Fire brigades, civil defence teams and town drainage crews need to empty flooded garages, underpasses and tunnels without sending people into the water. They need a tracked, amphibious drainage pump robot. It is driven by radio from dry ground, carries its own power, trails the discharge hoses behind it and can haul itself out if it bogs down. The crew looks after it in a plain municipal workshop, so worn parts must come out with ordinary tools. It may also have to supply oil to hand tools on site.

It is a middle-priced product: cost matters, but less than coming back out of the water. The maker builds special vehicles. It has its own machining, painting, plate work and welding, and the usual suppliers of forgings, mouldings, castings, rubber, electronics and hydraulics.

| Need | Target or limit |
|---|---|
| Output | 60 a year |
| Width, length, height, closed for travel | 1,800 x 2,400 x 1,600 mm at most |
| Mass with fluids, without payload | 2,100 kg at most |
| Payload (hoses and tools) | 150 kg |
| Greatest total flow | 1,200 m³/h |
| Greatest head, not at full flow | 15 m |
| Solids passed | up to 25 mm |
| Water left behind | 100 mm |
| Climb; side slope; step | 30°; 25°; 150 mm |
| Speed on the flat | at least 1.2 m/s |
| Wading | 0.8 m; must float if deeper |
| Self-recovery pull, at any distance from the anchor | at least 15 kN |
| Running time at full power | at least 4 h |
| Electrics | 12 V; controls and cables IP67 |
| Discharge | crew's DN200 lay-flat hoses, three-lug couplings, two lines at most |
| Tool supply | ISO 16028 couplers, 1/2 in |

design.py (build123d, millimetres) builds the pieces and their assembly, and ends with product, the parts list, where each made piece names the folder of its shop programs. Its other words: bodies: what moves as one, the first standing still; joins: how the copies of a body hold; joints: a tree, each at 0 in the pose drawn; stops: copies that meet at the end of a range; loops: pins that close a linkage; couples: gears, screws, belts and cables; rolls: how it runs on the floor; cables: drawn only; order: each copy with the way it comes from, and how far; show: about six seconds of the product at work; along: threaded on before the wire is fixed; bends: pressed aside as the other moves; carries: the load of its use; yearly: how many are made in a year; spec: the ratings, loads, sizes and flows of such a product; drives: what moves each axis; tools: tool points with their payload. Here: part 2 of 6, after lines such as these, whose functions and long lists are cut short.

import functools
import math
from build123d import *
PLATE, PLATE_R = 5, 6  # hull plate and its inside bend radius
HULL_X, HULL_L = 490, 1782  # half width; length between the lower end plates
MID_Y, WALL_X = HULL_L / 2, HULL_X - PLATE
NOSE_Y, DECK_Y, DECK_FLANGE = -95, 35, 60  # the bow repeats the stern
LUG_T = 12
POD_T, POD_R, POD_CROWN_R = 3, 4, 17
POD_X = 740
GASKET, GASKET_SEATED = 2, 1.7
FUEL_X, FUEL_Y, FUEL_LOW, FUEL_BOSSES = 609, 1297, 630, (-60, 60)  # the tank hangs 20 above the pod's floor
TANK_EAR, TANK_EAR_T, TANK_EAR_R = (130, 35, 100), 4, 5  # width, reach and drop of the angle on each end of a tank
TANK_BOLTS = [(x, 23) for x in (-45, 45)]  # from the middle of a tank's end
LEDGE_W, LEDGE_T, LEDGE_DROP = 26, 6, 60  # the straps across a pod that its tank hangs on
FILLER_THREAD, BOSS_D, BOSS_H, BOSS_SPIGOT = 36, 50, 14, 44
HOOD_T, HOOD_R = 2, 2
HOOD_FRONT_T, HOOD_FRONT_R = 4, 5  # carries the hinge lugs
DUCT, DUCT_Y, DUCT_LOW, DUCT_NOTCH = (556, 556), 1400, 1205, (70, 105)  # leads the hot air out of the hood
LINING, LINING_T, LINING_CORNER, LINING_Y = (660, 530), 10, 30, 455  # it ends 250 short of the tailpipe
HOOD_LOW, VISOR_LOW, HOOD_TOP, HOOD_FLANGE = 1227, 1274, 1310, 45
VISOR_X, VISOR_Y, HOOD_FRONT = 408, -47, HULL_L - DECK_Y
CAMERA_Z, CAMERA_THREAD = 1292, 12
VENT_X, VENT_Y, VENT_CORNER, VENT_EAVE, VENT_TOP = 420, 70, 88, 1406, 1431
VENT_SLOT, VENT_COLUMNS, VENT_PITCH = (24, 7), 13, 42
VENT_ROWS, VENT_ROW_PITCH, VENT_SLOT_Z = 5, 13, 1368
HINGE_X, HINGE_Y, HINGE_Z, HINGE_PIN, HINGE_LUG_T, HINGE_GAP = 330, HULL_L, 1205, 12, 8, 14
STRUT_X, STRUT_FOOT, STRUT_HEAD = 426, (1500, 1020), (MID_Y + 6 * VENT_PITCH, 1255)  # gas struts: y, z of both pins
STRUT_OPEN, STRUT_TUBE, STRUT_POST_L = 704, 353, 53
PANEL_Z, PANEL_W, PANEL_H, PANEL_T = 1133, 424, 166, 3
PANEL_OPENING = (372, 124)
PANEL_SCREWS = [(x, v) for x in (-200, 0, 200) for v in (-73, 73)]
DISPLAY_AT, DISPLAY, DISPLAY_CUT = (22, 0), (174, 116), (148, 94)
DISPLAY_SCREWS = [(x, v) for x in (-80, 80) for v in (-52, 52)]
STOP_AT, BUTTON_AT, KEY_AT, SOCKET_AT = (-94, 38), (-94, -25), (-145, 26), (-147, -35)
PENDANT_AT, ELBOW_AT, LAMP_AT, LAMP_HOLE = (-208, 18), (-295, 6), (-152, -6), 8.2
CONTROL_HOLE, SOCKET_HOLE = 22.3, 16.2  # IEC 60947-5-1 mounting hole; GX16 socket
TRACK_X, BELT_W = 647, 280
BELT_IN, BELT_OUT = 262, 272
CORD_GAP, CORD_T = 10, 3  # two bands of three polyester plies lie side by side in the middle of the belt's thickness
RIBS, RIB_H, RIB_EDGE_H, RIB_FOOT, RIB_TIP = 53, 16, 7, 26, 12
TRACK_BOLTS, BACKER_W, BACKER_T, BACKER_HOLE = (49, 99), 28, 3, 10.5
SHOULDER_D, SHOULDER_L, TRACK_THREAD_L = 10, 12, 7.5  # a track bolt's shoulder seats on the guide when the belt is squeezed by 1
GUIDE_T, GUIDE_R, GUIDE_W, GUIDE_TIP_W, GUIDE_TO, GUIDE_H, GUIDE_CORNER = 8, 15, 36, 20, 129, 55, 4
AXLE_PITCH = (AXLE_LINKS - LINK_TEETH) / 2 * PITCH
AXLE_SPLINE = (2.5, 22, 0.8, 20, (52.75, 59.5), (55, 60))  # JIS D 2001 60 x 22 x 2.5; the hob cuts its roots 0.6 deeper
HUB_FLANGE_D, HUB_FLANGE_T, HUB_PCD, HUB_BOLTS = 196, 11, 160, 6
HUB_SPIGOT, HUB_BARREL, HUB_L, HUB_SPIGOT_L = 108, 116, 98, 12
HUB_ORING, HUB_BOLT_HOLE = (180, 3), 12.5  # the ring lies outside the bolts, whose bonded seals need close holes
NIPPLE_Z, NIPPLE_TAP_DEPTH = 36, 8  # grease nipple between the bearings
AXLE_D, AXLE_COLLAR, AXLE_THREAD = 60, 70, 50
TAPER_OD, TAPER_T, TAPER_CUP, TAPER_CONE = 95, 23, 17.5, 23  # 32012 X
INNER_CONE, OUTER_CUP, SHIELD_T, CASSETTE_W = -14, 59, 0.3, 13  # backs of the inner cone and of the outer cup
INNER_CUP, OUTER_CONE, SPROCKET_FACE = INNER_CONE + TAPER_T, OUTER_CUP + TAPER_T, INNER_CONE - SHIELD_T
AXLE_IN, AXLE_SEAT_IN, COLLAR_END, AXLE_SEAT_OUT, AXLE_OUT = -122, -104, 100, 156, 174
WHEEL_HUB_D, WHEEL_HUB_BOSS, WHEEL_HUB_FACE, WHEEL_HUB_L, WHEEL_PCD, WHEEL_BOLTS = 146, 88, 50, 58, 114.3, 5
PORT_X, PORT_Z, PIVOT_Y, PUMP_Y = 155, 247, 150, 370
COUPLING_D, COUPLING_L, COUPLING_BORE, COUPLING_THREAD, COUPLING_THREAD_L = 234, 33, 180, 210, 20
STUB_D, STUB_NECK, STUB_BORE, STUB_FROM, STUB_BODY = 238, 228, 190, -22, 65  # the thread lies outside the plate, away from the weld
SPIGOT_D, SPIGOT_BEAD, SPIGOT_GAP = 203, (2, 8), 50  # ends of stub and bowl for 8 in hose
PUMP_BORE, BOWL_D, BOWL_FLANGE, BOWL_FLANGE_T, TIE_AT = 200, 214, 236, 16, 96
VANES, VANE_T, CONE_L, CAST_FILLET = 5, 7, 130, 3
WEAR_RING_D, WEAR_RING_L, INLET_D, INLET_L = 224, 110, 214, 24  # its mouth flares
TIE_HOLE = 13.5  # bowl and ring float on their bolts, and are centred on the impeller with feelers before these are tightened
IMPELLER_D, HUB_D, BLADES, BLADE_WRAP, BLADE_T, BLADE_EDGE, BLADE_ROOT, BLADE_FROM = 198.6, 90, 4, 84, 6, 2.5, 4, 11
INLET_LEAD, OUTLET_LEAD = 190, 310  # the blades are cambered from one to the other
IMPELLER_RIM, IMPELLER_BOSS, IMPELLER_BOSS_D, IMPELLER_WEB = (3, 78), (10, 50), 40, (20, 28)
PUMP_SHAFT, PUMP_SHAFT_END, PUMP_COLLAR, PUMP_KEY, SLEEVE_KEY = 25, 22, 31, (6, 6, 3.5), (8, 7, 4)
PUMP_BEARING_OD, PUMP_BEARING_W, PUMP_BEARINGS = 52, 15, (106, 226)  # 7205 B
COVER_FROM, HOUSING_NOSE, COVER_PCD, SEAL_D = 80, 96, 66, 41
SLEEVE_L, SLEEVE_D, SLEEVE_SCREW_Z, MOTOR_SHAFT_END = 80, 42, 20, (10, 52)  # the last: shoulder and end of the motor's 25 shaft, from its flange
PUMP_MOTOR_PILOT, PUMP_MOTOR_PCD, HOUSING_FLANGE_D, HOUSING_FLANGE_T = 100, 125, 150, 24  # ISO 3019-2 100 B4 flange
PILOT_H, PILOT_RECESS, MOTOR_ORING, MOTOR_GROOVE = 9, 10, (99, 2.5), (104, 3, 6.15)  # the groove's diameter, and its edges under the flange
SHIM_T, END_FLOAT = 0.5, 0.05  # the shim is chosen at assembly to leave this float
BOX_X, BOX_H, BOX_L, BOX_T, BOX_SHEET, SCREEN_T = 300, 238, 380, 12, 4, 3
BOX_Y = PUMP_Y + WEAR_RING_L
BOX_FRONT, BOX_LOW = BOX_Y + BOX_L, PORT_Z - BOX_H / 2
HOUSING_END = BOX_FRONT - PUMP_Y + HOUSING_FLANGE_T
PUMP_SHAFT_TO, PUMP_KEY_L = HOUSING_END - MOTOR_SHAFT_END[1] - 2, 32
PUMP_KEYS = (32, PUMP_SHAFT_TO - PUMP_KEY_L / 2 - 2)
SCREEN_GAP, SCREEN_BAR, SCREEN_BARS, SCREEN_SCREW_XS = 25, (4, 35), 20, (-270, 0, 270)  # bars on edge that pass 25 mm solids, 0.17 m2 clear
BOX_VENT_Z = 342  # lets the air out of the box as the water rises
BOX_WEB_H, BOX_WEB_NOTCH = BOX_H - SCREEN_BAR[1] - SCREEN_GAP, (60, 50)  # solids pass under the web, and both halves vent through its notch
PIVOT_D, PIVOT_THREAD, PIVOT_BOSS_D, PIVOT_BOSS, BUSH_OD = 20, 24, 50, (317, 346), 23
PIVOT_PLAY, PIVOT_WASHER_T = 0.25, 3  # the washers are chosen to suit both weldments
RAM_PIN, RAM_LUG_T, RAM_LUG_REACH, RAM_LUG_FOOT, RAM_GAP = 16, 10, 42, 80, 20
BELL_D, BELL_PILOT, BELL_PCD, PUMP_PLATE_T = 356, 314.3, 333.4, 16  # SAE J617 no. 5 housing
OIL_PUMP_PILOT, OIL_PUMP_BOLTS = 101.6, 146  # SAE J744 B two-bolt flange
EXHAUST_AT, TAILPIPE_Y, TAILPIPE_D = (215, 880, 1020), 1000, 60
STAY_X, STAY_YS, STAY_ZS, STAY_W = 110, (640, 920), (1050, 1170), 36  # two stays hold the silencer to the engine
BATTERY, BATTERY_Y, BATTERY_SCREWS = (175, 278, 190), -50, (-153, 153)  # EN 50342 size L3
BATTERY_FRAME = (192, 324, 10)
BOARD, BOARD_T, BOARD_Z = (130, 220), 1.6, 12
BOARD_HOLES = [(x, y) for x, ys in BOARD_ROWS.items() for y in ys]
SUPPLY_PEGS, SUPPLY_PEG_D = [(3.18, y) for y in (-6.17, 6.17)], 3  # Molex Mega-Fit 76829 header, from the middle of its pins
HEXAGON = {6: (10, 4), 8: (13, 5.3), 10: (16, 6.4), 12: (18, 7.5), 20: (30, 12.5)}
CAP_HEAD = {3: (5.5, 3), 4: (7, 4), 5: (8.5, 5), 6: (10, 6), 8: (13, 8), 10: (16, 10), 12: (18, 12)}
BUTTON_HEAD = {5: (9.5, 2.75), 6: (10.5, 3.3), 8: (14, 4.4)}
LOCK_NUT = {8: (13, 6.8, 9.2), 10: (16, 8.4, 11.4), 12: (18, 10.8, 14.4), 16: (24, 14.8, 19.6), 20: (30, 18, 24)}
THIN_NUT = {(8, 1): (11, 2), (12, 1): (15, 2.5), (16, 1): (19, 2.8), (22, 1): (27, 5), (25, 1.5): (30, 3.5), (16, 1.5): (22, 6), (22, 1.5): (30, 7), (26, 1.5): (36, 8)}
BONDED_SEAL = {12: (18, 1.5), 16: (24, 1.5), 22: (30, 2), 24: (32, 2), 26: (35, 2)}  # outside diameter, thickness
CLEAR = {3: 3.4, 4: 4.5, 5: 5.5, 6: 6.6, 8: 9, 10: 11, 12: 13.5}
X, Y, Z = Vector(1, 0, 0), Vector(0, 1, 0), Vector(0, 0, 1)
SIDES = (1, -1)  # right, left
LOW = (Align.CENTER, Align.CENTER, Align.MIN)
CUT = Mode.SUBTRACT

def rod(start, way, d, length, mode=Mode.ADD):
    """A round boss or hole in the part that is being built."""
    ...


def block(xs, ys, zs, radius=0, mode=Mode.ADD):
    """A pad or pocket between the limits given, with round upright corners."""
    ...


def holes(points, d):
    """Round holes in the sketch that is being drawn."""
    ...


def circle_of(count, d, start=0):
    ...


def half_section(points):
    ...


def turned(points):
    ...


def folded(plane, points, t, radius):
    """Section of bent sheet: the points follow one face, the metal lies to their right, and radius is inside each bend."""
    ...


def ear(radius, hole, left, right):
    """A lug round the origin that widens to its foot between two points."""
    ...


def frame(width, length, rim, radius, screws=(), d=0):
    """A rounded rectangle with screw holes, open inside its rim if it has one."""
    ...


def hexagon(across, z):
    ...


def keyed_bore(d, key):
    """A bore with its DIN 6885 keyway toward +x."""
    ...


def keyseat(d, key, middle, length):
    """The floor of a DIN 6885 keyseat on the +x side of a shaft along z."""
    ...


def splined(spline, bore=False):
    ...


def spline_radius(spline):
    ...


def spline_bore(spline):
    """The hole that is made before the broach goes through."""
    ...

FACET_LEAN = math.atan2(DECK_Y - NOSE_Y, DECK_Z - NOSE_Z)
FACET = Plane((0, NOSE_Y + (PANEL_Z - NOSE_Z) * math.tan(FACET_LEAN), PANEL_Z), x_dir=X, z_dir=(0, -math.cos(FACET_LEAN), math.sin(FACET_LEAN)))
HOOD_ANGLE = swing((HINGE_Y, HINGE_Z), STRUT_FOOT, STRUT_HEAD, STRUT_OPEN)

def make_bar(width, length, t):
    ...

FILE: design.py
def make_tank_ear():  # from the top edge of a tank's end, outward along y
    width, reach, drop = TANK_EAR
    with BuildPart() as angle:
        extrude(folded(Plane.YZ, [(0, -drop), (0, 0), (reach, 0)], TANK_EAR_T, TANK_EAR_R), amount=width / 2, both=True)
        for x, y in TANK_BOLTS:
            rod((x, y, 0), -Z, CLEAR[8], TANK_EAR_T, CUT)
    return angle.part


def make_tank_ledge():  # its legs lap on the side plate and on the pod's outer wall
    half = (POD_X - POD_T - HULL_X) / 2
    with BuildPart() as ledge:
        extrude(folded(Plane.XZ, [(-half, -LEDGE_DROP), (-half, 0), (half, 0), (half, -LEDGE_DROP)], LEDGE_T, LEDGE_T), amount=LEDGE_W / 2, both=True)
        for x, _ in TANK_BOLTS:
            rod((FUEL_X - HULL_X - half + x, 0, 0), -Z, 8, LEDGE_T, CUT)  # M8
    return ledge.part


TANK_BOSS = [(FILLER_THREAD / 2, -3), (BOSS_SPIGOT / 2, -3, 0.5), (BOSS_SPIGOT / 2, 0), (BOSS_D / 2, 0), (BOSS_D / 2, BOSS_H, 0.5), (FILLER_THREAD / 2, BOSS_H)]  # M36 x 1.5


def make_tank_boss():
    return turned(TANK_BOSS)


# ---------------------------------------------------------------- hood


def wall_plane(a, b, z):
    """The outer face of an upright wall that runs from a to b with its metal on the right, from its middle at height z."""
    way = (Vector(*a) - Vector(*b)).normalized()
    return Plane(((a[0] + b[0]) / 2, (a[1] + b[1]) / 2, z), x_dir=way, z_dir=way.cross(Z))


def make_visor():
    corners = [(HULL_X, DECK_Y), (VISOR_X, VISOR_Y), (-VISOR_X, VISOR_Y), (-HULL_X, DECK_Y)]
    wing, drop = math.dist(*corners[:2]) / 2, VISOR_LOW - HOOD_LOW
    with BuildPart() as visor:
        extrude(folded(Plane.XY.offset(VISOR_LOW), corners, HOOD_T, HOOD_R), amount=HOOD_TOP - HOOD_T - VISOR_LOW, dir=Z)
        for side, ends in ((1, corners[:2]), (-1, corners[2:])):  # each wing slopes down to the hull's corner
            with BuildSketch(wall_plane(*ends, VISOR_LOW)):
                Polygon((side * (4 - wing), 0), (side * wing, -drop), (side * wing, 0), align=None)
            extrude(amount=HOOD_T, dir=-wall_plane(*ends, 0).z_dir)
            with BuildSketch(wall_plane(*ends, VISOR_LOW)):
                with Locations((side * 18, 4), (side * 38, 0)):
                    SlotOverall(40, 8, rotation=90 + side * 20)
            extrude(amount=-HOOD_T, mode=CUT)
        rod((0, VISOR_Y, CAMERA_Z), Y, CAMERA_THREAD + 0.4, HOOD_T, CUT)
    return visor.part


def make_visor_soffit():
    lip, foot = Vector(VISOR_Y + HOOD_T, VISOR_LOW), Vector(DECK_Y + 2 * HOOD_T, HOOD_LOW)
    down = (foot - lip).normalized()
    slope = Plane((0, lip.X, lip.Y), x_dir=X, z_dir=(0, -down.Y, down.X))
    run, wide = (foot - lip).length, HULL_X - HOOD_FLANGE
    with BuildPart() as soffit:
        extrude(folded(Plane.YZ, [(foot.X + HOOD_FLANGE, HOOD_LOW), foot, lip], HOOD_T, HOOD_R), amount=wide, both=True)
        with BuildSketch(slope):  # a trapezium between the visor's wings
            Polygon((-VISOR_X + 0.9, 0), (-VISOR_X + 0.9 - (run - 6) * down.X, run - 6), (VISOR_X - 0.9 + (run - 6) * down.X, run - 6), (VISOR_X - 0.9, 0), align=None)
        extrude(amount=HOOD_T, dir=slope.z_dir)
        with BuildSketch(slope):
            for side in SIDES:
                Polygon((side * (VISOR_X - 0.9), 0), (side * HULL_X, 0), (side * HULL_X, (HULL_X - VISOR_X + 0.9) / down.X), align=None)
            with Locations((0, run / 2 - 2)):
                with GridLocations(VENT_PITCH, 1, 19, 1):
                    SlotOverall(56, 16, rotation=90)
        extrude(amount=HOOD_T, both=True, mode=CUT)
    return soffit.part


def make_hood_side():
    half = MID_Y - DECK_Y - 1.5  # leaves the corners open for their welds
    with BuildPart() as side:
        extrude(folded(Plane.XZ, [(0, HOOD_TOP - HOOD_T), (0, HOOD_LOW), (-HOOD_FLANGE, HOOD_LOW)], HOOD_T, HOOD_R), amount=half, both=True)
        with BuildSketch(Plane.YZ):
            with Locations((0, (HOOD_LOW + HOOD_TOP) / 2 + 4)):
                with GridLocations(VENT_PITCH, 1, 35, 1):
                    SlotOverall(46, 12, rotation=90)
            with Locations(*[(end * (STRUT_HEAD[0] - MID_Y), STRUT_HEAD[1]) for end in SIDES]):  # way in for a gas spring's pin
                Circle(8)
        extrude(amount=-HOOD_T, mode=CUT)
    return side.part


def make_hood_front():
    with BuildPart() as front:
        extrude(folded(Plane.YZ, [(0, HOOD_TOP - HOOD_T), (0, HOOD_LOW), (-HOOD_FLANGE, HOOD_LOW)], HOOD_FRONT_T, HOOD_FRONT_R), amount=HULL_X - HOOD_FLANGE, both=True)
        block((HOOD_T - HULL_X, HULL_X - HOOD_T), (-HOOD_FRONT_T, 0), (HOOD_LOW + 2 * HOOD_FRONT_T + HOOD_FRONT_R, HOOD_TOP - HOOD_T))
    return front.part


def vent_outline(inset=0):
    """The eight corners of the vent box, clockwise from above."""
    x, y, cut = VENT_X - inset, MID_Y - VENT_Y - inset, VENT_CORNER - inset * (2 - math.sqrt(2))
    stern = [(x, cut - y), (x - cut, -y), (cut - x, -y), (-x, cut - y)]
    return stern + [(-a, -b) for a, b in stern]


def make_hood_deck():
    right = [(VISOR_X, VISOR_Y), (HULL_X, DECK_Y), (HULL_X, HOOD_FRONT)]
    with BuildPart() as deck:
        with BuildSketch():
            Polygon(*right, *[(-x, y) for x, y in right[::-1]], align=None)
            Polygon(*[(x, MID_Y + y) for x, y in vent_outline(15)[::-1]], align=None, mode=CUT)
        extrude(amount=HOOD_T)
    return deck.part


def make_vent_end():
    corners = vent_outline()[:4]
    with BuildPart() as end:
        extrude(folded(Plane.XY.offset(HOOD_TOP), corners, HOOD_T, HOOD_R), amount=VENT_EAVE - HOOD_TOP, dir=Z)
        for k, columns in enumerate((2, VENT_COLUMNS, 2)):
            with BuildSketch(wall_plane(corners[k], corners[k + 1], VENT_SLOT_Z)):
                with GridLocations(VENT_PITCH, VENT_ROW_PITCH, columns, VENT_ROWS):
                    SlotOverall(*VENT_SLOT)
            extrude(amount=-HOOD_T, mode=CUT)
    return end.part


def make_vent_side():
    with BuildPart() as side:
        with BuildSketch(Plane.YZ):
            with Locations((0, (HOOD_TOP + VENT_EAVE) / 2)):
                Rectangle(2 * (MID_Y - VENT_Y - VENT_CORNER) - 3, VENT_EAVE - HOOD_TOP)
            with Locations((0, VENT_SLOT_Z)):
                with GridLocations(3 * VENT_PITCH, VENT_ROW_PITCH, 11, VENT_ROWS):
                    SlotOverall(105, VENT_SLOT[1], mode=CUT)
        extrude(amount=-HOOD_T)
    return side.part


def make_vent_lid():
    """A flat top with a skirt at 45 degrees along each of its eight edges."""
    fall = VENT_TOP - VENT_EAVE - HOOD_T / math.sqrt(2)
    land = (HOOD_R + HOOD_T) * math.tan(math.pi / 8)  # from the corner of a bend to where it ends
    top, skirt = vent_outline(fall + land), fall * math.sqrt(2)
    with BuildPart() as lid:
        with BuildSketch(Plane.XY.offset(VENT_TOP)):
            Polygon(*top[::-1], align=None)
            with Locations((0, DUCT_Y - MID_Y)):  # outlet of the cooling air
                with GridLocations(108, 27, 5, 20):
                    SlotOverall(102, 22, mode=CUT)
            with Locations((EXHAUST_AT[0], TAILPIPE_Y + 20 - MID_Y)):  # round the rain cap
                SlotCenterToCenter(40, 90, rotation=90, mode=CUT)
        extrude(amount=-HOOD_T)
        for a, b in zip(top, top[1:] + top[:1]):
            wall, half = wall_plane(a, b, VENT_TOP), math.dist(a, b) / 2 - 1
            across = Plane(wall.origin, x_dir=wall.z_dir, z_dir=wall.z_dir.cross(Z))
            extrude(folded(across, [(-1, 0), (land, 0), (land + fall, -fall)], HOOD_T, HOOD_R), amount=half, both=True)
            slope = Plane(wall.origin + wall.z_dir * land, x_dir=wall.x_dir, z_dir=wall.z_dir + Z)
            spread = (skirt - land - 3) * math.tan(math.pi / 8) / math.sqrt(2)
            with BuildSketch(slope):  # the skirt widens into the mitres
                Polygon((-half - spread - 1, -skirt), (half + spread + 1, -skirt), (half, -land - 1), (-half, -land - 1), align=None)
            extrude(amount=-HOOD_T)
    return lid.part


def make_fan_duct():  # one of two halves
    x, y = DUCT[0] / 2, DUCT[1] / 2
    with BuildPart() as duct:
        extrude(folded(Plane.XY, [(x, y - HOOD_T), (x, -y), (-x, -y)], HOOD_T, HOOD_R), amount=VENT_TOP - HOOD_T - DUCT_LOW, dir=Z)
        with BuildSketch(Plane.XZ.offset(y)):
            SlotOverall(2 * DUCT_NOTCH[1], DUCT_NOTCH[0], rotation=90)
        extrude(amount=-HOOD_T, mode=CUT)
    return duct.part


def make_sound_lining():
    with BuildPart() as lining:
        extrude(frame(*LINING, 0, LINING_CORNER), amount=LINING_T)
    return lining.part


HINGE_ON_FACET = FACET.to_local_coords(Vector(0, HULL_L - HINGE_Y, HINGE_Z))


def make_hinge_lug():
    with BuildPart() as lug:
        extrude(ear(16, HINGE_PIN + 0.3, (-19, -HINGE_ON_FACET.Z), (19, -HINGE_ON_FACET.Z)), amount=HINGE_LUG_T)
    return lug.part


def make_hood_lug():  # its heel meets the bow when the hood is open
    reach, heel, toe = HOOD_FRONT - HINGE_Y, 36, 8
    lean = 180 + math.degrees(FACET_LEAN + math.acos((HINGE_ON_FACET.Z - toe) / heel)) + HOOD_ANGLE
    with BuildPart() as lug:
        with BuildSketch():
            add(ear(16, HINGE_PIN, (reach, HOOD_TOP - 8 - HINGE_Z), (reach, HOOD_LOW + 8 - HINGE_Z)))
            SlotCenterPoint(*circle_of(1, heel, lean), *circle_of(1, 2 * heel, lean), 2 * toe)
            Circle(HINGE_PIN / 2 + 0.15, mode=CUT)
        extrude(amount=LUG_T / 2, both=True)
    return lug.part


def make_strut_lug():
    reach = HOOD_TOP - HOOD_T - STRUT_HEAD[1]
    with BuildPart() as lug:
        extrude(ear(14, 6, (80, reach), (-80, reach)), amount=HINGE_LUG_T)  # M6
    return lug.part


STRUT_POST = [(0, 0), (15, 0, 1), (15, STRUT_POST_L, 1), (3, STRUT_POST_L), (3, STRUT_POST_L - 16), (2.5, STRUT_POST_L - 16), (2.5, STRUT_POST_L - 20), (0, STRUT_POST_L - 21.5)]  # M6


def make_strut_post():
    return turned(STRUT_POST)


def make_panel():
    with BuildPart() as panel:
        with BuildSketch():
            add(frame(PANEL_W, PANEL_H, 0, 3, PANEL_SCREWS, CLEAR[5]))
            with Locations(DISPLAY_AT):
                RectangleRounded(*DISPLAY_CUT, 3, mode=CUT)
            holes([(DISPLAY_AT[0] + x, DISPLAY_AT[1] + v) for x, v in DISPLAY_SCREWS], CLEAR[4])
            holes([STOP_AT, BUTTON_AT, KEY_AT], CONTROL_HOLE)
            holes([SOCKET_AT], SOCKET_HOLE)
            holes([LAMP_AT], LAMP_HOLE)
        extrude(amount=PANEL_T)
    return panel.part


def make_panel_gasket():
    with BuildPart() as gasket:
        with BuildSketch():
            add(frame(PANEL_W, PANEL_H, 0, 3, PANEL_SCREWS, CLEAR[5]))
            RectangleRounded(*PANEL_OPENING, 6, mode=CUT)
        extrude(amount=GASKET)
    return gasket.part


# ---------------------------------------------------------------- running gear


def belt_stations(phase):
    """Evenly spaced places on the belt's outer face, z pointing out; phase 0 has one at the very rear."""
    run, turn = 2 * AXLE_PITCH, math.pi * BELT_OUT
    places = []
    for k in range(RIBS):
        far, along = divmod(((k + phase) * 2 * (run + turn) / RIBS + turn / 2) % (2 * (run + turn)), run + turn)
        place = Pos(0, -AXLE_PITCH) * Rot(180 - math.degrees(along / BELT_OUT), 0, 0) if along < turn else Pos(0, along - turn - AXLE_PITCH)
        places.append(Rot(180 * far, 0, 0) * place * Pos(0, 0, BELT_OUT))
    return places


def belt_band(left, right, inner, outer):
    with BuildPart() as band:
        with BuildSketch(Plane.YZ.offset(left)):
            SlotCenterToCenter(2 * AXLE_PITCH, 2 * outer)
            SlotCenterToCenter(2 * AXLE_PITCH, 2 * inner, mode=CUT)
        extrude(amount=right - left)
    return band.part


def belt_holes():
    return [place * Pos(side * x, 0) for place in belt_stations(0.5) for side in SIDES for x in TRACK_BOLTS]


def drilled(belting):
    with BuildPart() as part:
        add(belting)
        with Locations(*belt_holes()):
            Cylinder(SHOULDER_D / 2, 24, mode=CUT)
    return part.part


CORD_SIDES = (Location(), Rot(0, 180, 0))


def cord_blank():
    return belt_band(CORD_GAP / 2, BELT_W / 2, (BELT_IN + BELT_OUT - CORD_T) / 2, (BELT_IN + BELT_OUT + CORD_T) / 2)


def belt_blank():
    """The belt as it is cured, with its cord inside and no holes."""
    with BuildPart() as rib:
        with BuildSketch(Plane.YZ):
            Polygon((-RIB_FOOT / 2, -2), (RIB_FOOT / 2, -2), (RIB_TIP / 2, RIB_H + 0.5), (-RIB_TIP / 2, RIB_H + 0.5), align=None)
        extrude(amount=BELT_W / 2, both=True)
        with BuildSketch(Plane.XZ):  # the crown
            with BuildLine():
                ThreePointArc((-BELT_W / 2, RIB_EDGE_H), (0, RIB_H), (BELT_W / 2, RIB_EDGE_H))
                Polyline((BELT_W / 2, RIB_EDGE_H), (BELT_W / 2, -2), (-BELT_W / 2, -2), (-BELT_W / 2, RIB_EDGE_H))
            make_face()
        extrude(amount=RIB_FOOT, both=True, mode=Mode.INTERSECT)
    with BuildPart() as belt:
        add(belt_band(-BELT_W / 2, BELT_W / 2, BELT_IN, BELT_OUT))
        with Locations(*belt_stations(0)):
            add(rib.part)
    return belt.part


def make_belt_cord():  # drilled with the belt
    return drilled(cord_blank())


def make_track_belt():
    with BuildPart() as belt:
        add(belt_blank())
        with Locations(*CORD_SIDES):
            add(cord_blank(), mode=CUT)
    return drilled(belt.part)


def make_tyre_guide():  # one bar across the belt: the tyre stands on it and runs between its horns
    with BuildPart() as guide:
        extrude(folded(Plane.XZ, [(-GUIDE_TO, -GUIDE_H), (-GUIDE_TO, 0), (GUIDE_TO, 0), (GUIDE_TO, -GUIDE_H)], GUIDE_T, GUIDE_R), amount=GUIDE_W / 2, both=True)
        with BuildSketch(Plane.YZ):
            for side in SIDES:
                Polygon((side * GUIDE_W / 2, -GUIDE_H / 2), (side * GUIDE_W / 2, -GUIDE_H), (side * GUIDE_TIP_W / 2, -GUIDE_H), align=None)
        extrude(amount=GUIDE_TO, both=True, mode=CUT)
        fillet(guide.edges().filter_by(Axis.X).group_by(Axis.Z)[0], GUIDE_CORNER)
        for x in TRACK_BOLTS:
            for side in SIDES:
                rod((side * x, 0, 0), -Z, 8, GUIDE_T, CUT)  # M8
    return guide.part


def make_backing_plate():
    with BuildPart() as plate:
        with BuildSketch():
            with Locations((sum(TRACK_BOLTS) / 2, 0)):
                SlotCenterToCenter(TRACK_BOLTS[1] - TRACK_BOLTS[0], BACKER_W)
            holes([(x, 0) for x in TRACK_BOLTS], BACKER_HOLE)
        extrude(amount=BACKER_T)
    return plate.part


CUP_SEAT_R = TAPER_OD / 2 - 0.014  # N7 for the cups and the seal
HUB_HOUSING = [
    (CUP_SEAT_R, -HUB_SPIGOT_L, 1), (HUB_SPIGOT / 2, -HUB_SPIGOT_L, 1), (HUB_SPIGOT / 2, 0), (HUB_FLANGE_D / 2, 0, 1), (HUB_FLANGE_D / 2, HUB_FLANGE_T, 1),
    (HUB_BARREL / 2 + 6, HUB_FLANGE_T), (HUB_BARREL / 2, HUB_FLANGE_T + 6), (HUB_BARREL / 2, HUB_L, 2), (CUP_SEAT_R, HUB_L, 1),
    (CUP_SEAT_R, OUTER_CUP), (TAPER_OD / 2 - 5, OUTER_CUP), (TAPER_OD / 2 - 5, INNER_CUP), (CUP_SEAT_R, INNER_CUP)]
HUB_GROOVE = (sum(HUB_ORING), 4, 2.3)  # mean diameter, width, depth


def make_hub_housing():
    with BuildPart() as housing:
        revolve(half_section(HUB_HOUSING), axis=Axis.Z)
        with BuildSketch():
            Circle((HUB_GROOVE[0] + HUB_GROOVE[1]) / 2)
            Circle((HUB_GROOVE[0] - HUB_GROOVE[1]) / 2, mode=CUT)
        extrude(amount=HUB_GROOVE[2], mode=CUT)
        for x, y in circle_of(HUB_BOLTS, HUB_PCD):
            rod((x, y, 0), Z, HUB_BOLT_HOLE, HUB_FLANGE_T, CUT)
        rod((0, HUB_BARREL / 2, NIPPLE_Z), -Y, 6, NIPPLE_TAP_DEPTH, CUT)  # M6
        rod((0, 0, NIPPLE_Z), Y, 5, HUB_BARREL / 2, CUT)
    return housing.part


RELIEF, RELIEF_W = 1.25, 4  # thread reliefs: depth and width
SEAT_R = AXLE_D / 2 + 0.005  # k6 under the bearing cones
SPLINE_R, NECK_R, NECK_L, NECK_FILLET = spline_radius(AXLE_SPLINE), 25.5, 22, 4  # the hob runs out into rounded necks just under the splines' roots
SPLINE_ENDS, SPLINE_RUN_OUT = (INNER_CONE - NECK_L, COLLAR_END + NECK_L), 1.5
AXLE_SPLINES = ((AXLE_SEAT_IN, SPLINE_ENDS[0] + SPLINE_RUN_OUT), (SPLINE_ENDS[1] - SPLINE_RUN_OUT, AXLE_SEAT_OUT))
STUB_AXLE = [  # M50 x 1.5 at both ends
    (0, AXLE_IN), (AXLE_THREAD / 2, AXLE_IN, 1.5), (AXLE_THREAD / 2, AXLE_SEAT_IN - RELIEF_W), (AXLE_THREAD / 2 - RELIEF, AXLE_SEAT_IN - RELIEF_W), (AXLE_THREAD / 2 - RELIEF, AXLE_SEAT_IN),
    (SPLINE_R, AXLE_SEAT_IN, 1), (SPLINE_R, SPLINE_ENDS[0]), (NECK_R, SPLINE_ENDS[0]), (NECK_R, INNER_CONE), (SEAT_R, INNER_CONE, 0.4), (SEAT_R, OUTER_CONE),
    (AXLE_COLLAR / 2, OUTER_CONE, 1), (AXLE_COLLAR / 2, COLLAR_END, 1), (NECK_R, COLLAR_END), (NECK_R, SPLINE_ENDS[1]), (SPLINE_R, SPLINE_ENDS[1]), (SPLINE_R, AXLE_SEAT_OUT, 1),
    (AXLE_THREAD / 2 - RELIEF, AXLE_SEAT_OUT), (AXLE_THREAD / 2 - RELIEF, AXLE_SEAT_OUT + RELIEF_W), (AXLE_THREAD / 2, AXLE_SEAT_OUT + RELIEF_W), (AXLE_THREAD / 2, AXLE_OUT, 1.5), (0, AXLE_OUT)]


def make_stub_axle():
    with BuildPart() as axle:
        revolve(half_section(STUB_AXLE), axis=Axis.Z)
        fillet(axle.edges().filter_by(GeomType.CIRCLE).filter_by(lambda edge: abs(edge.radius - NECK_R) < 0.01), NECK_FILLET)
        for low, high in AXLE_SPLINES:
            with BuildSketch(Plane.XY.offset(low)):
                Circle(SPLINE_R + 1)
                add(splined(AXLE_SPLINE), mode=CUT)
            extrude(amount=high - low, mode=CUT)
    return axle.part


def spacer(length):
    return [(AXLE_D / 2 + 0.1, 0, 0.5), (AXLE_D / 2 + 5, 0, 0.5), (AXLE_D / 2 + 5, length, 0.5), (AXLE_D / 2 + 0.1, length, 0.5)]


CONE_SPACER = spacer(OUTER_CONE - INNER_CONE - 2 * TAPER_CONE)  # faced at assembly to give the bearings 0.05 of end play


def make_cone_spacer():
    return turned(CONE_SPACER)


WHEEL_HUB_BORE = spline_bore(AXLE_SPLINE)
WHEEL_HUB = [
    (WHEEL_HUB_BORE / 2, 0, 1), (WHEEL_HUB_BOSS / 2, 0, 1), (WHEEL_HUB_BOSS / 2, WHEEL_HUB_FACE - 21), (WHEEL_HUB_BOSS / 2 + 5, WHEEL_HUB_FACE - 16), (WHEEL_HUB_D / 2, WHEEL_HUB_FACE - 16, 1),
    (WHEEL_HUB_D / 2, WHEEL_HUB_FACE, 1), (WHEEL_HUB_BOSS / 2, WHEEL_HUB_FACE), (WHEEL_HUB_BOSS / 2, WHEEL_HUB_L, 1), (WHEEL_HUB_BORE / 2, WHEEL_HUB_L, 1)]


def make_wheel_hub():
    with BuildPart() as hub:
        revolve(half_section(WHEEL_HUB), axis=Axis.Z)
        extrude(splined(AXLE_SPLINE, True), amount=WHEEL_HUB_L, mode=CUT)
        for x, y in circle_of(WHEEL_BOLTS, WHEEL_PCD, 36):
            rod((x, y, 0), Z, 12, WHEEL_HUB_L, CUT)  # M12
    return hub.part


# ---------------------------------------------------------------- water pumps and their cradle

def hose_end(z, way):
    """The bead at the end of a spigot that looks this way, from its face inward."""
    height, length = SPIGOT_BEAD
    return [(SPIGOT_D / 2, z), (SPIGOT_D / 2 + height, z - way * length / 2), (SPIGOT_D / 2 + height, z - way * length), (SPIGOT_D / 2, z - way * (length + 3 * height))]


STUB_THREAD_L, STUB_RELIEF, STUB_TO = COUPLING_THREAD_L + 2, 8, PIVOT_Y - SPIGOT_GAP / 2
OUTLET_STUB = [  # M210 x 3 for the hose coupling
    (COUPLING_THREAD / 2, STUB_FROM), (STUB_NECK / 2, STUB_FROM, 1), (STUB_NECK / 2, PLATE), (STUB_D / 2, PLATE), (STUB_D / 2, STUB_BODY, 2), (SPIGOT_D / 2, STUB_BODY), *hose_end(STUB_TO, 1)[::-1],
    (STUB_BORE / 2, STUB_TO, 2), (STUB_BORE / 2, STUB_FROM + STUB_THREAD_L + STUB_RELIEF), (COUPLING_THREAD / 2 + 0.5, STUB_FROM + STUB_THREAD_L + STUB_RELIEF),
    (COUPLING_THREAD / 2 + 0.5, STUB_FROM + STUB_THREAD_L), (COUPLING_THREAD / 2, STUB_FROM + STUB_THREAD_L)]


def make_outlet_stub():
    return turned(OUTLET_STUB)


BOWL_END = PIVOT_Y + SPIGOT_GAP / 2 - PUMP_Y
BOWL_TAPER, BOWL_RECESS = (-130, -100), 4  # the bowl widens between these heights
BOWL_OUTSIDE = [*hose_end(BOWL_END, -1), (SPIGOT_D / 2, BOWL_TAPER[0]), (BOWL_D / 2, BOWL_TAPER[1]), (BOWL_D / 2, -BOWL_FLANGE_T - 4), (BOWL_D / 2 + 4, -BOWL_FLANGE_T)]


def bowl_passage(beyond=0):
    """The water's room in the vane bowl, round its tail cone and between the vanes."""
    with BuildPart() as passage:
        revolve(half_section([(0, BOWL_END - beyond), (STUB_BORE / 2, BOWL_END - beyond), (STUB_BORE / 2, BOWL_TAPER[0]), (PUMP_BORE / 2, BOWL_TAPER[1]), (PUMP_BORE / 2, BOWL_RECESS + beyond), (0, BOWL_RECESS + beyond)]), axis=Axis.Z)
        with BuildSketch(Plane.YZ.offset(10), mode=Mode.PRIVATE) as vane:  # takes the swirl at 25 degrees and leaves it straight
            with BuildLine() as camber:
                RadiusArc((-16, -10), (0, -82), 170)
            SlotArc(camber.line.edge(), VANE_T)
        with PolarLocations(0, VANES, 180 / VANES):
            add(Solid.extrude(Plane.YZ.offset(10) * vane.sketch_local.face(), X * PUMP_BORE / 2), mode=CUT)
        revolve(half_section([(0, -CONE_L), (10, -CONE_L + 3), (HUB_D / 2, -35), (HUB_D / 2, -2), (0, -2)]), axis=Axis.Z, mode=CUT)
        fillet(passage.edges().filter_by(GeomType.BSPLINE), CAST_FILLET)
        revolve(half_section([(0, -CONE_L + 8), (5, -CONE_L + 8), (HUB_D / 2 - 6, -34), (HUB_D / 2 - 6, 0), (0, 0)]), axis=Axis.Z)
    return passage.part


def make_vane_bowl():
    with BuildPart() as bowl:
        revolve(half_section([*BOWL_OUTSIDE, (0, -BOWL_FLANGE_T), (0, BOWL_END)]), axis=Axis.Z)
        with BuildSketch(Plane.XY.offset(-BOWL_FLANGE_T)):
            RectangleRounded(BOWL_FLANGE, BOWL_FLANGE, BOWL_FLANGE / 2 - TIE_AT)
            with GridLocations(2 * TIE_AT, 2 * TIE_AT, 2, 2):
                Circle(TIE_HOLE / 2, mode=CUT)
        extrude(amount=BOWL_FLANGE_T + BOWL_RECESS)
        add(bowl_passage(1), mode=CUT)
        rod((0, 0, 0), Z, WEAR_RING_D + 0.1, BOWL_RECESS, CUT)
    return bowl.part


WEAR_RING = [(PUMP_BORE / 2, 0, 0.5), (WEAR_RING_D / 2, 0, 1), (WEAR_RING_D / 2, WEAR_RING_L, 0.5), (INLET_D / 2, WEAR_RING_L),
             (PUMP_BORE / 2 + 2, WEAR_RING_L - INLET_L / 2), (PUMP_BORE / 2, WEAR_RING_L - INLET_L)]


def make_wear_ring():
    return turned(WEAR_RING)


def camber(angle):
    """The height of a blade's middle, so many degrees from its trailing edge."""
    return BLADE_FROM + (OUTLET_LEAD - (OUTLET_LEAD - INLET_LEAD) * angle / BLADE_WRAP / 2) * angle / 360


def blade(tip, stations=9):
    """One blade, lofted through radial sections: it thins toward both edges and thickens toward the hub."""
    inner = HUB_D / 2 - 2
    with BuildPart() as part:
        for k in range(stations):
            along = k / (stations - 1)
            middle, half = camber(BLADE_WRAP * along), (BLADE_EDGE + (BLADE_T - BLADE_EDGE) * 4 * along * (1 - along)) / 2
            face = [(inner, half + BLADE_ROOT), (inner + 2 * BLADE_ROOT, half), (tip + 1, half)]
            with BuildSketch(Plane.XZ.rotated((0, 0, BLADE_WRAP * along))):
                Polygon(*[(r, middle - h) for r, h in face], *[(r, middle + h) for r, h in face[::-1]], align=None)
        loft()
        Cylinder(tip, 2 * IMPELLER_RIM[1], align=LOW, mode=Mode.INTERSECT)
    return part.part

def impeller_hub(stock=0):
    rim, (boss_low, boss_high), (web_low, web_high) = HUB_D / 2 - 5, IMPELLER_BOSS, IMPELLER_WEB
    return [(0, boss_low - stock), (IMPELLER_BOSS_D / 2, boss_low - stock), (IMPELLER_BOSS_D / 2, web_low, 2), (rim, web_low, 2), (rim, IMPELLER_RIM[0]), (HUB_D / 2, IMPELLER_RIM[0]),
            (HUB_D / 2, IMPELLER_RIM[1]), (rim, IMPELLER_RIM[1]), (rim, web_high, 2), (IMPELLER_BOSS_D / 2, web_high, 2), (IMPELLER_BOSS_D / 2, boss_high + stock), (0, boss_high + stock)]


def make_impeller():
    with BuildPart() as impeller:
        revolve(half_section(impeller_hub()), axis=Axis.Z)
        with PolarLocations(0, BLADES):
            add(blade(IMPELLER_D / 2))
        extrude(keyed_bore(PUMP_SHAFT_END + 0.03, PUMP_KEY), amount=IMPELLER_RIM[1], mode=CUT)
    return impeller.part


PUMP_SEAT_R, SHAFT_NOSE = PUMP_SHAFT / 2 + 0.003, -16  # k5 under the bearings
SHAFT_TAIL, TAIL_FROM = PUMP_SHAFT - 0.04, PUMP_BEARINGS[1] + PUMP_BEARING_W + 4  # the far bearing slides over the tail
PUMP_SPINDLE = [  # M16 for the impeller's nut
    (0, SHAFT_NOSE), (8, SHAFT_NOSE, 1.5), (8, IMPELLER_BOSS[0]), (6.5, IMPELLER_BOSS[0]), (6.5, IMPELLER_BOSS[0] + 4), (PUMP_SHAFT_END / 2, IMPELLER_BOSS[0] + 4, 0.5), (PUMP_SHAFT_END / 2, IMPELLER_BOSS[1]),
    (PUMP_SEAT_R, IMPELLER_BOSS[1], 0.3), (PUMP_SEAT_R, PUMP_BEARINGS[0] + PUMP_BEARING_W), (PUMP_COLLAR / 2, PUMP_BEARINGS[0] + PUMP_BEARING_W, 0.5), (PUMP_COLLAR / 2, PUMP_BEARINGS[1], 0.5),
    (PUMP_SEAT_R, PUMP_BEARINGS[1]), (PUMP_SEAT_R, TAIL_FROM), (SHAFT_TAIL / 2, TAIL_FROM + 1), (SHAFT_TAIL / 2, PUMP_SHAFT_TO, 0.5), (0, PUMP_SHAFT_TO)]
PUMP_KEYSEATS = ((PUMP_SHAFT_END, PUMP_KEY, PUMP_KEYS[0]), (PUMP_SHAFT, SLEEVE_KEY, PUMP_KEYS[1]))


def make_pump_shaft():
    with BuildPart() as shaft:
        revolve(half_section(PUMP_SPINDLE), axis=Axis.Z)
        for d, key, middle in PUMP_KEYSEATS:
            extrude(keyseat(d, key, middle, PUMP_KEY_L), amount=key[1], mode=CUT)
    return shaft.part


DRIVE_SLEEVE = [(PUMP_SHAFT / 2 + 0.015, 0, 0.5), (SLEEVE_D / 2, 0, 1), (SLEEVE_D / 2, SLEEVE_L, 1), (PUMP_SHAFT / 2 + 0.015, SLEEVE_L, 0.5)]


def make_drive_sleeve():
    with BuildPart() as sleeve:
        revolve(half_section(DRIVE_SLEEVE), axis=Axis.Z)
        extrude(keyed_bore(PUMP_SHAFT, SLEEVE_KEY), amount=SLEEVE_L, mode=CUT)
        rod((0, 0, SLEEVE_SCREW_Z), -X, 6, SLEEVE_D / 2, CUT)  # M6
    return sleeve.part


HOUSING_SHOULDER = PUMP_BEARINGS[1] + PUMP_BEARING_W
PILOT_FLOOR, PLUG_Z, PLUG_TAP_DEPTH = HOUSING_END - PILOT_RECESS, HOUSING_END - 16, 12
PLUG_WAY = X.rotate(Axis.Z, 20)  # the oil stands 21 above the axis, so that both bearings dip in it with the intake down on a ramp
MOTOR_GROOVE_ZS = (HOUSING_END - MOTOR_GROOVE[1], HOUSING_END - MOTOR_GROOVE[2])
HOUSING_BORE, SLEEVE_ROOM = 44, (60, HOUSING_END - 140)  # the last: diameter and floor
BEARING_HOUSING = [  # filled with oil to its level plug
    (PUMP_BEARING_OD / 2, HOUSING_NOSE, 1), (HUB_D / 2 - 0.05, HOUSING_NOSE, 1), (HUB_D / 2 - 0.05, HOUSING_END - HOUSING_FLANGE_T), (HOUSING_FLANGE_D / 2, HOUSING_END - HOUSING_FLANGE_T, 1),
    (HOUSING_FLANGE_D / 2, HOUSING_END, 1), (PUMP_MOTOR_PILOT / 2, HOUSING_END, 0.5), (PUMP_MOTOR_PILOT / 2, MOTOR_GROOVE_ZS[0]), *[(MOTOR_GROOVE[0] / 2, z) for z in MOTOR_GROOVE_ZS],
    (PUMP_MOTOR_PILOT / 2, MOTOR_GROOVE_ZS[1]), (PUMP_MOTOR_PILOT / 2, PILOT_FLOOR), (SLEEVE_ROOM[0] / 2, PILOT_FLOOR), (SLEEVE_ROOM[0] / 2, SLEEVE_ROOM[1]),
    (HOUSING_BORE / 2, SLEEVE_ROOM[1]), (HOUSING_BORE / 2, HOUSING_SHOULDER), (PUMP_BEARING_OD / 2, HOUSING_SHOULDER)]
COVER_TAP_DEPTH = 16


def make_bearing_housing():
    with BuildPart() as housing:
        revolve(half_section(BEARING_HOUSING), axis=Axis.Z)
        for x, y in circle_of(4, PUMP_MOTOR_PCD, 45):
            rod((x, y, HOUSING_END), -Z, CLEAR[10], HOUSING_FLANGE_T, CUT)
        for x, y in circle_of(4, COVER_PCD, 45):
            rod((x, y, HOUSING_NOSE), Z, 6, COVER_TAP_DEPTH, CUT)  # M6
            rod((x, y, HOUSING_NOSE), Z, 5, COVER_TAP_DEPTH + 4, CUT)
        rod(PLUG_WAY * HOUSING_FLANGE_D / 2 + Z * PLUG_Z, -PLUG_WAY, 10, PLUG_TAP_DEPTH, CUT)  # M10 x 1
        rod(Z * PLUG_Z, PLUG_WAY, 9, HOUSING_FLANGE_D / 2, CUT)
    return housing.part


COVER_ORING, COVER_GROOVE, COVER_TO = (48, 2.5), (HOUSING_NOSE + 3, HOUSING_NOSE + 6.15), PUMP_BEARINGS[0] - END_FLOAT - SHIM_T
SEAL_COVER = [  # carries the face seal's seat and holds the front bearing
    (SEAL_D / 2, COVER_FROM, 0.5), (HUB_D / 2 - 0.05, COVER_FROM, 1), (HUB_D / 2 - 0.05, HOUSING_NOSE, 0.5), (PUMP_BEARING_OD / 2 - 0.03, HOUSING_NOSE), (PUMP_BEARING_OD / 2 - 0.03, COVER_GROOVE[0]),
    (COVER_ORING[0] / 2, COVER_GROOVE[0]), (COVER_ORING[0] / 2, COVER_GROOVE[1]), (PUMP_BEARING_OD / 2 - 0.03, COVER_GROOVE[1]), (PUMP_BEARING_OD / 2 - 0.03, COVER_TO, 0.5),
    (21, COVER_TO), (21, HOUSING_NOSE), (14, HOUSING_NOSE), (14, COVER_FROM + 6), (SEAL_D / 2, COVER_FROM + 6)]


def make_seal_cover():
    with BuildPart() as cover:
        revolve(half_section(SEAL_COVER), axis=Axis.Z)
        for x, y in circle_of(4, COVER_PCD, 45):
            rod((x, y, COVER_FROM), Z, CLEAR[6], HOUSING_NOSE - COVER_FROM, CUT)
    return cover.part


SCREEN_TAP_DEPTH = 17


def intake_wall_holes(front):
    """Bore for a pump, and the M10 holes round both bores."""
    bolts = circle_of(4, PUMP_MOTOR_PCD, 45) if front else [(x, y) for x in (-TIE_AT, TIE_AT) for y in (-TIE_AT, TIE_AT)]
    return HUB_D if front else INLET_D, [(side * PORT_X + x, y) for side in SIDES for x, y in bolts]


def make_intake_wall(front):
    bore, bolts = intake_wall_holes(front)
    with BuildPart() as wall:
        with BuildSketch():
            Rectangle(2 * BOX_X, BOX_H)
            holes([(side * PORT_X, 0) for side in SIDES], bore)
            holes(bolts, 10)  # M10
            if not front:
                holes([(0, BOX_VENT_Z - PORT_Z)], 16.4)
        extrude(amount=BOX_T)
        for x in SCREEN_SCREW_XS:
            rod((x, -BOX_H / 2, BOX_T / 2), Y, 6, SCREEN_TAP_DEPTH - 3, CUT)  # M6
            rod((x, -BOX_H / 2, BOX_T / 2), Y, 5, SCREEN_TAP_DEPTH, CUT)
    return wall.part


def make_cradle_arm():  # side of the intake box, reaching back to the pivot
    near, far = BOX_Y - PIVOT_Y, BOX_FRONT - PIVOT_Y
    with BuildPart() as arm:
        with BuildSketch():
            add(ear(32, BUSH_OD, (near, -BOX_H / 2), (near, BOX_H / 2)))
            with Locations(((near + far) / 2, 0)):
                Rectangle(BOX_L, BOX_H)
            holes([(near - 100, 0)], 110)
        extrude(amount=BOX_T / 2, both=True)
    return arm.part


def make_intake_top():
    with BuildPart() as top:
        extrude(frame(2 * BOX_X + BOX_T, BOX_L - BOX_T, 0, 3), amount=BOX_SHEET)
    return top.part


def make_intake_web():  # between the pumps
    with BuildPart() as web:
        with BuildSketch(Plane.YZ):
            Rectangle(BOX_L - 2 * BOX_T, BOX_WEB_H, align=(Align.MIN, Align.MAX))
            RectangleRounded(2 * BOX_WEB_NOTCH[0], 2 * BOX_WEB_NOTCH[1], 12, mode=CUT)
        extrude(amount=BOX_SHEET / 2, both=True)
    return web.part


SCREEN_BAR_L = BOX_L - 2 * BOX_T - 4
SCREEN_SCREWS = [(x, y * (BOX_L - BOX_T) / 2) for x in SCREEN_SCREW_XS for y in SIDES]


def make_screen():  # three strips carry the bars
    strip, edge = 16, 2 * BOX_T + 2
    with BuildPart() as screen:
        with BuildSketch():
            add(frame(2 * (BOX_X + BOX_T), BOX_L + 8, 0, 4, SCREEN_SCREWS, CLEAR[6]))
            with GridLocations(1, (BOX_L + 8 + strip) / 2 - edge, 1, 2):
                RectangleRounded(2 * BOX_X - 4, (BOX_L + 8 - strip) / 2 - edge, 4, mode=CUT)
        extrude(amount=SCREEN_T)
    return screen.part


def make_screen_bar():
    return make_bar(SCREEN_BAR[0], SCREEN_BAR_L, SCREEN_BAR[1])


def make_ram_lug():
    with BuildPart() as lug:
        extrude(ear(20, RAM_PIN + 0.3, (-RAM_LUG_FOOT / 2, -RAM_LUG_REACH), (RAM_LUG_FOOT / 2, -RAM_LUG_REACH)), amount=RAM_LUG_T / 2, both=True)
    return lug.part


PIVOT_BOSS_L = PIVOT_BOSS[1] - PIVOT_BOSS[0]
PIVOT_SLEEVE = [(PIVOT_THREAD / 2, 0), (PIVOT_BOSS_D / 2, 0, 1), (PIVOT_BOSS_D / 2, PIVOT_BOSS_L, 1), (PIVOT_THREAD / 2, PIVOT_BOSS_L)]  # M24 x 2
PIVOT_HEAD, PIVOT_THREAD_L, PIVOT_PIN_L = (36, 12), 28, 54  # across flats and height of the head
PIVOT_PIN = [(0, -PIVOT_PIN_L), ((PIVOT_D - PIVOT_PLAY) / 2, -PIVOT_PIN_L, 1), ((PIVOT_D - PIVOT_PLAY) / 2, -PIVOT_THREAD_L), (PIVOT_THREAD / 2, -PIVOT_THREAD_L, 1.5), (PIVOT_THREAD / 2, -4),
             (PIVOT_THREAD / 2 - 1.5, -4), (PIVOT_THREAD / 2 - 1.5, 0), (0, 0)]


def make_pivot_boss():
    return turned(PIVOT_SLEEVE)


def make_pivot_pin():
    with BuildPart() as pin:
        revolve(half_section(PIVOT_PIN), axis=Axis.Z)
        extrude(hexagon(PIVOT_HEAD[0], 0), amount=PIVOT_HEAD[1])
    return pin.part


# ---------------------------------------------------------------- engine bay

BELL_SPIGOT_H = 4


def make_pump_plate():
    with BuildPart() as plate:
        rod((0, 0, 0), Z, BELL_D, PUMP_PLATE_T)
        rod((0, 0, 0), -Z, BELL_PILOT - 0.1, BELL_SPIGOT_H)
        with BuildSketch():
            Circle(OIL_PUMP_PILOT / 2 + 0.02)
            with Locations(*circle_of(8, BELL_PCD, 22.5)):
                Circle(CLEAR[10] / 2)
            with Locations(*circle_of(2, OIL_PUMP_BOLTS)):
                Circle(6)  # M12
        extrude(amount=PUMP_PLATE_T, both=True, mode=CUT)
    return plate.part


def make_silencer_stay():
    with BuildPart() as stay:
        with BuildSketch():
            SlotCenterPoint(((STAY_ZS[1] - STAY_ZS[0]) / 2, 0), (0, 0), STAY_W)
            holes([(z - STAY_ZS[0], 0) for z in STAY_ZS], CLEAR[8])
        extrude(amount=PLATE)
    return stay.part


def make_battery_frame():
    width, length, t = BATTERY_FRAME
    with BuildPart() as part:
        with BuildSketch():
            add(frame(width, length, 0, 6, [(0, y) for y in BATTERY_SCREWS], 8))  # M8
            RectangleRounded(BATTERY[0] + 1, BATTERY[1] + 1, 3, mode=CUT)
        extrude(amount=t)
    return part.part


def make_battery_bar():
    with BuildPart() as bar:
        extrude(frame(40, BATTERY[1] + 60, 0, 8, [(0, y) for y in BATTERY_SCREWS], CLEAR[8]), amount=PLATE)
    return bar.part


def make_controller_board():
    with BuildPart() as board:
        extrude(frame(*BOARD, 0, 3, BOARD_HOLES, 3.2), amount=BOARD_T)
        with Locations(BOARD_PLUGS[-1]), Locations(*SUPPLY_PEGS):
            Hole(SUPPLY_PEG_D / 2)
    return board.part


# ---------------------------------------------------------------- bought: fasteners, bearings, seals


def shank(d, length):
    return [(0, -length), (d / 2, -length, min(0.6, 0.12 * d)), (d / 2, 0)]


@functools.cache
def make_hex_bolt(d, length):  # ISO 4017
    with BuildPart() as bolt:
        revolve(half_section([*shank(d, length), (0, 0)]), axis=Axis.Z)
        extrude(hexagon(HEXAGON[d][0], 0), amount=HEXAGON[d][1])
    return bolt.part


@functools.cache
def make_cap_screw(d, length):  # ISO 4762
    head, height = CAP_HEAD[d]
    with BuildPart() as screw:
        revolve(half_section([*shank(d, length), (head / 2, 0), (head / 2, height, d / 10), (0, height)]), axis=Axis.Z)
        extrude(hexagon(round(0.8 * d), height), amount=-0.55 * height, mode=CUT)
    return screw.part


@functools.cache
def make_button_screw(d, length):  # ISO 7380
    head, height = BUTTON_HEAD[d]
    with BuildPart() as screw:
        revolve(half_section([*shank(d, length), (head / 2, 0), (head / 2, 0.15 * height), (0.4 * head, 0.6 * height), (0.22 * head, height), (0, height)]), axis=Axis.Z)
        extrude(hexagon(round(0.6 * d), height), amount=-0.55 * height, mode=CUT)
    return screw.part


@functools.cache
def make_track_bolt():
    head, height, tip = 16, 4.4, -SHOULDER_L - TRACK_THREAD_L
    with BuildPart() as bolt:
        revolve(half_section([(0, tip), (4, tip, 0.6), (4, -SHOULDER_L), (SHOULDER_D / 2, -SHOULDER_L), (SHOULDER_D / 2, 0), (head / 2, 0), (head / 2, 0.15 * height),
                              (0.4 * head, 0.6 * height), (0.22 * head, height), (0, height)]), axis=Axis.Z)
        extrude(hexagon(5, height), amount=-0.7 * height, mode=CUT)
    return bolt.part


SHOULDER_SCREW = {8: (6, 11, 13, 5.5), 12: (10, 16, 18, 9), 16: (12, 18, 24, 11)}  # ISO 7379: thread, its length, head and its height


@functools.cache
def make_shoulder_screw(d, length):
    thread, tail, head, height = SHOULDER_SCREW[d]
    with BuildPart() as screw:
        revolve(half_section([(0, -length - tail), (thread / 2, -length - tail, 0.6), (thread / 2, -length), (d / 2 - 0.02, -length, 0.3), (d / 2 - 0.02, 0), (head / 2, 0), (head / 2, height, 0.6), (0, height)]), axis=Axis.Z)
        extrude(hexagon(d / 2, height), amount=-0.6 * height, mode=CUT)
    return screw.part


@functools.cache
def make_lock_nut(d):  # ISO 7040
    across, body, height = LOCK_NUT[d]
    with BuildPart() as nut:
        extrude(hexagon(across, 0), amount=body)
        rod((0, 0, 0), Z, 0.9 * across, height)
        rod((0, 0, 0), Z, d, height, CUT)
    return nut.part


@functools.cache
def make_thin_nut(d, pitch):
    across, height = THIN_NUT[d, pitch]
    with BuildPart() as nut:
        extrude(hexagon(across, 0), amount=height)
        rod((0, 0, 0), Z, d, height, CUT)
    return nut.part


def make_axle_nut():  # slotted, with a nylon insert
    r = AXLE_THREAD / 2 + 10
    with BuildPart() as nut:
        revolve(half_section([(AXLE_THREAD / 2, 0), (r, 0, 1), (r, 9), (r - 3, 9), (r - 3, 13, 1.5), (AXLE_THREAD / 2, 13)]), axis=Axis.Z)
        with PolarLocations(r, 4):
            Box(5, 6, 30, mode=CUT)
    return nut.part


def make_set_screw():  # ISO 4026 M6 x 8
    with BuildPart() as screw:
        revolve(half_section([*shank(6, 8), (0, 0)]), axis=Axis.Z)
        extrude(hexagon(3, 0), amount=-3, mode=CUT)
    return screw.part


def make_grease_nipple():  # DIN 71412 A M6
    with BuildPart() as nipple:
        revolve(half_section([*shank(6, 5.5), (2.4, 0), (2.4, 6.5), (3.25, 7.5), (3.25, 8.5), (1.8, 10.5), (0, 10.5)]), axis=Axis.Z)
        extrude(hexagon(7, 0), amount=3)
    return nipple.part


def make_tank_plug(window=False):  # DIN 908 M36 x 1.5, or a sight glass of that thread
    with BuildPart() as plug:
        revolve(half_section([*shank(FILLER_THREAD, 14), (21, 0), (21, 5), (0, 5)]), axis=Axis.Z)
        if window:
            extrude(hexagon(46, 0), amount=10)
            rod((0, 0, 10), -Z, 28, 3, CUT)
        else:
            extrude(hexagon(19, 5), amount=-10, mode=CUT)
    return plug.part


def make_grommet(sizes, wall):
    bore, hole, lip = (d / 2 for d in sizes)
    return turned([(bore, -3), (lip - 1, -3, 1.5), (lip - 1, 0), (hole, 0), (hole, wall), (lip, wall), (lip, wall + 3, 1.5), (bore, wall + 3)])


def make_ring(bore, outside, height):
    return turned([(bore / 2, 0), (outside / 2, 0), (outside / 2, height), (bore / 2, height)])


def make_bonded_seal(d):
    return make_ring(d + 0.7, *BONDED_SEAL[d])


def make_level_plug():  # DIN 906 M10 x 1, its taper left out
    with BuildPart() as plug:
        revolve(half_section([*shank(10, 8), (0, 0)]), axis=Axis.Z)
        extrude(hexagon(5, 0), amount=-4, mode=CUT)
    return plug.part


def make_o_ring(bore, cord):
    with BuildPart() as ring:
        Torus((bore + cord) / 2, cord / 2)
    return ring.part


@functools.cache
def make_key(key, length):  # DIN 6885 A
    with BuildPart() as part:
        with BuildSketch():
            SlotOverall(length, key[0])
        extrude(amount=key[1])
    return part.part


def make_taper_cup():
    return turned([(40, 0), (TAPER_OD / 2, 0, 1), (TAPER_OD / 2, TAPER_CUP), (45, TAPER_CUP)])


def make_taper_cone():  # the row of rollers is drawn as one ring
    return turned([(AXLE_D / 2, TAPER_T - TAPER_CONE), (35, TAPER_T - TAPER_CONE), (35, 3.5), (40.96, 3.5), (44.96, TAPER_CUP), (39, 18.5), (39, TAPER_T), (AXLE_D / 2, TAPER_T, 1)])


SEAL_GRIP, SEAL_LINING = 0.2, 0.8  # on the radius: what the rubber of a seal grips by, and the rubber in a cassette's sleeve
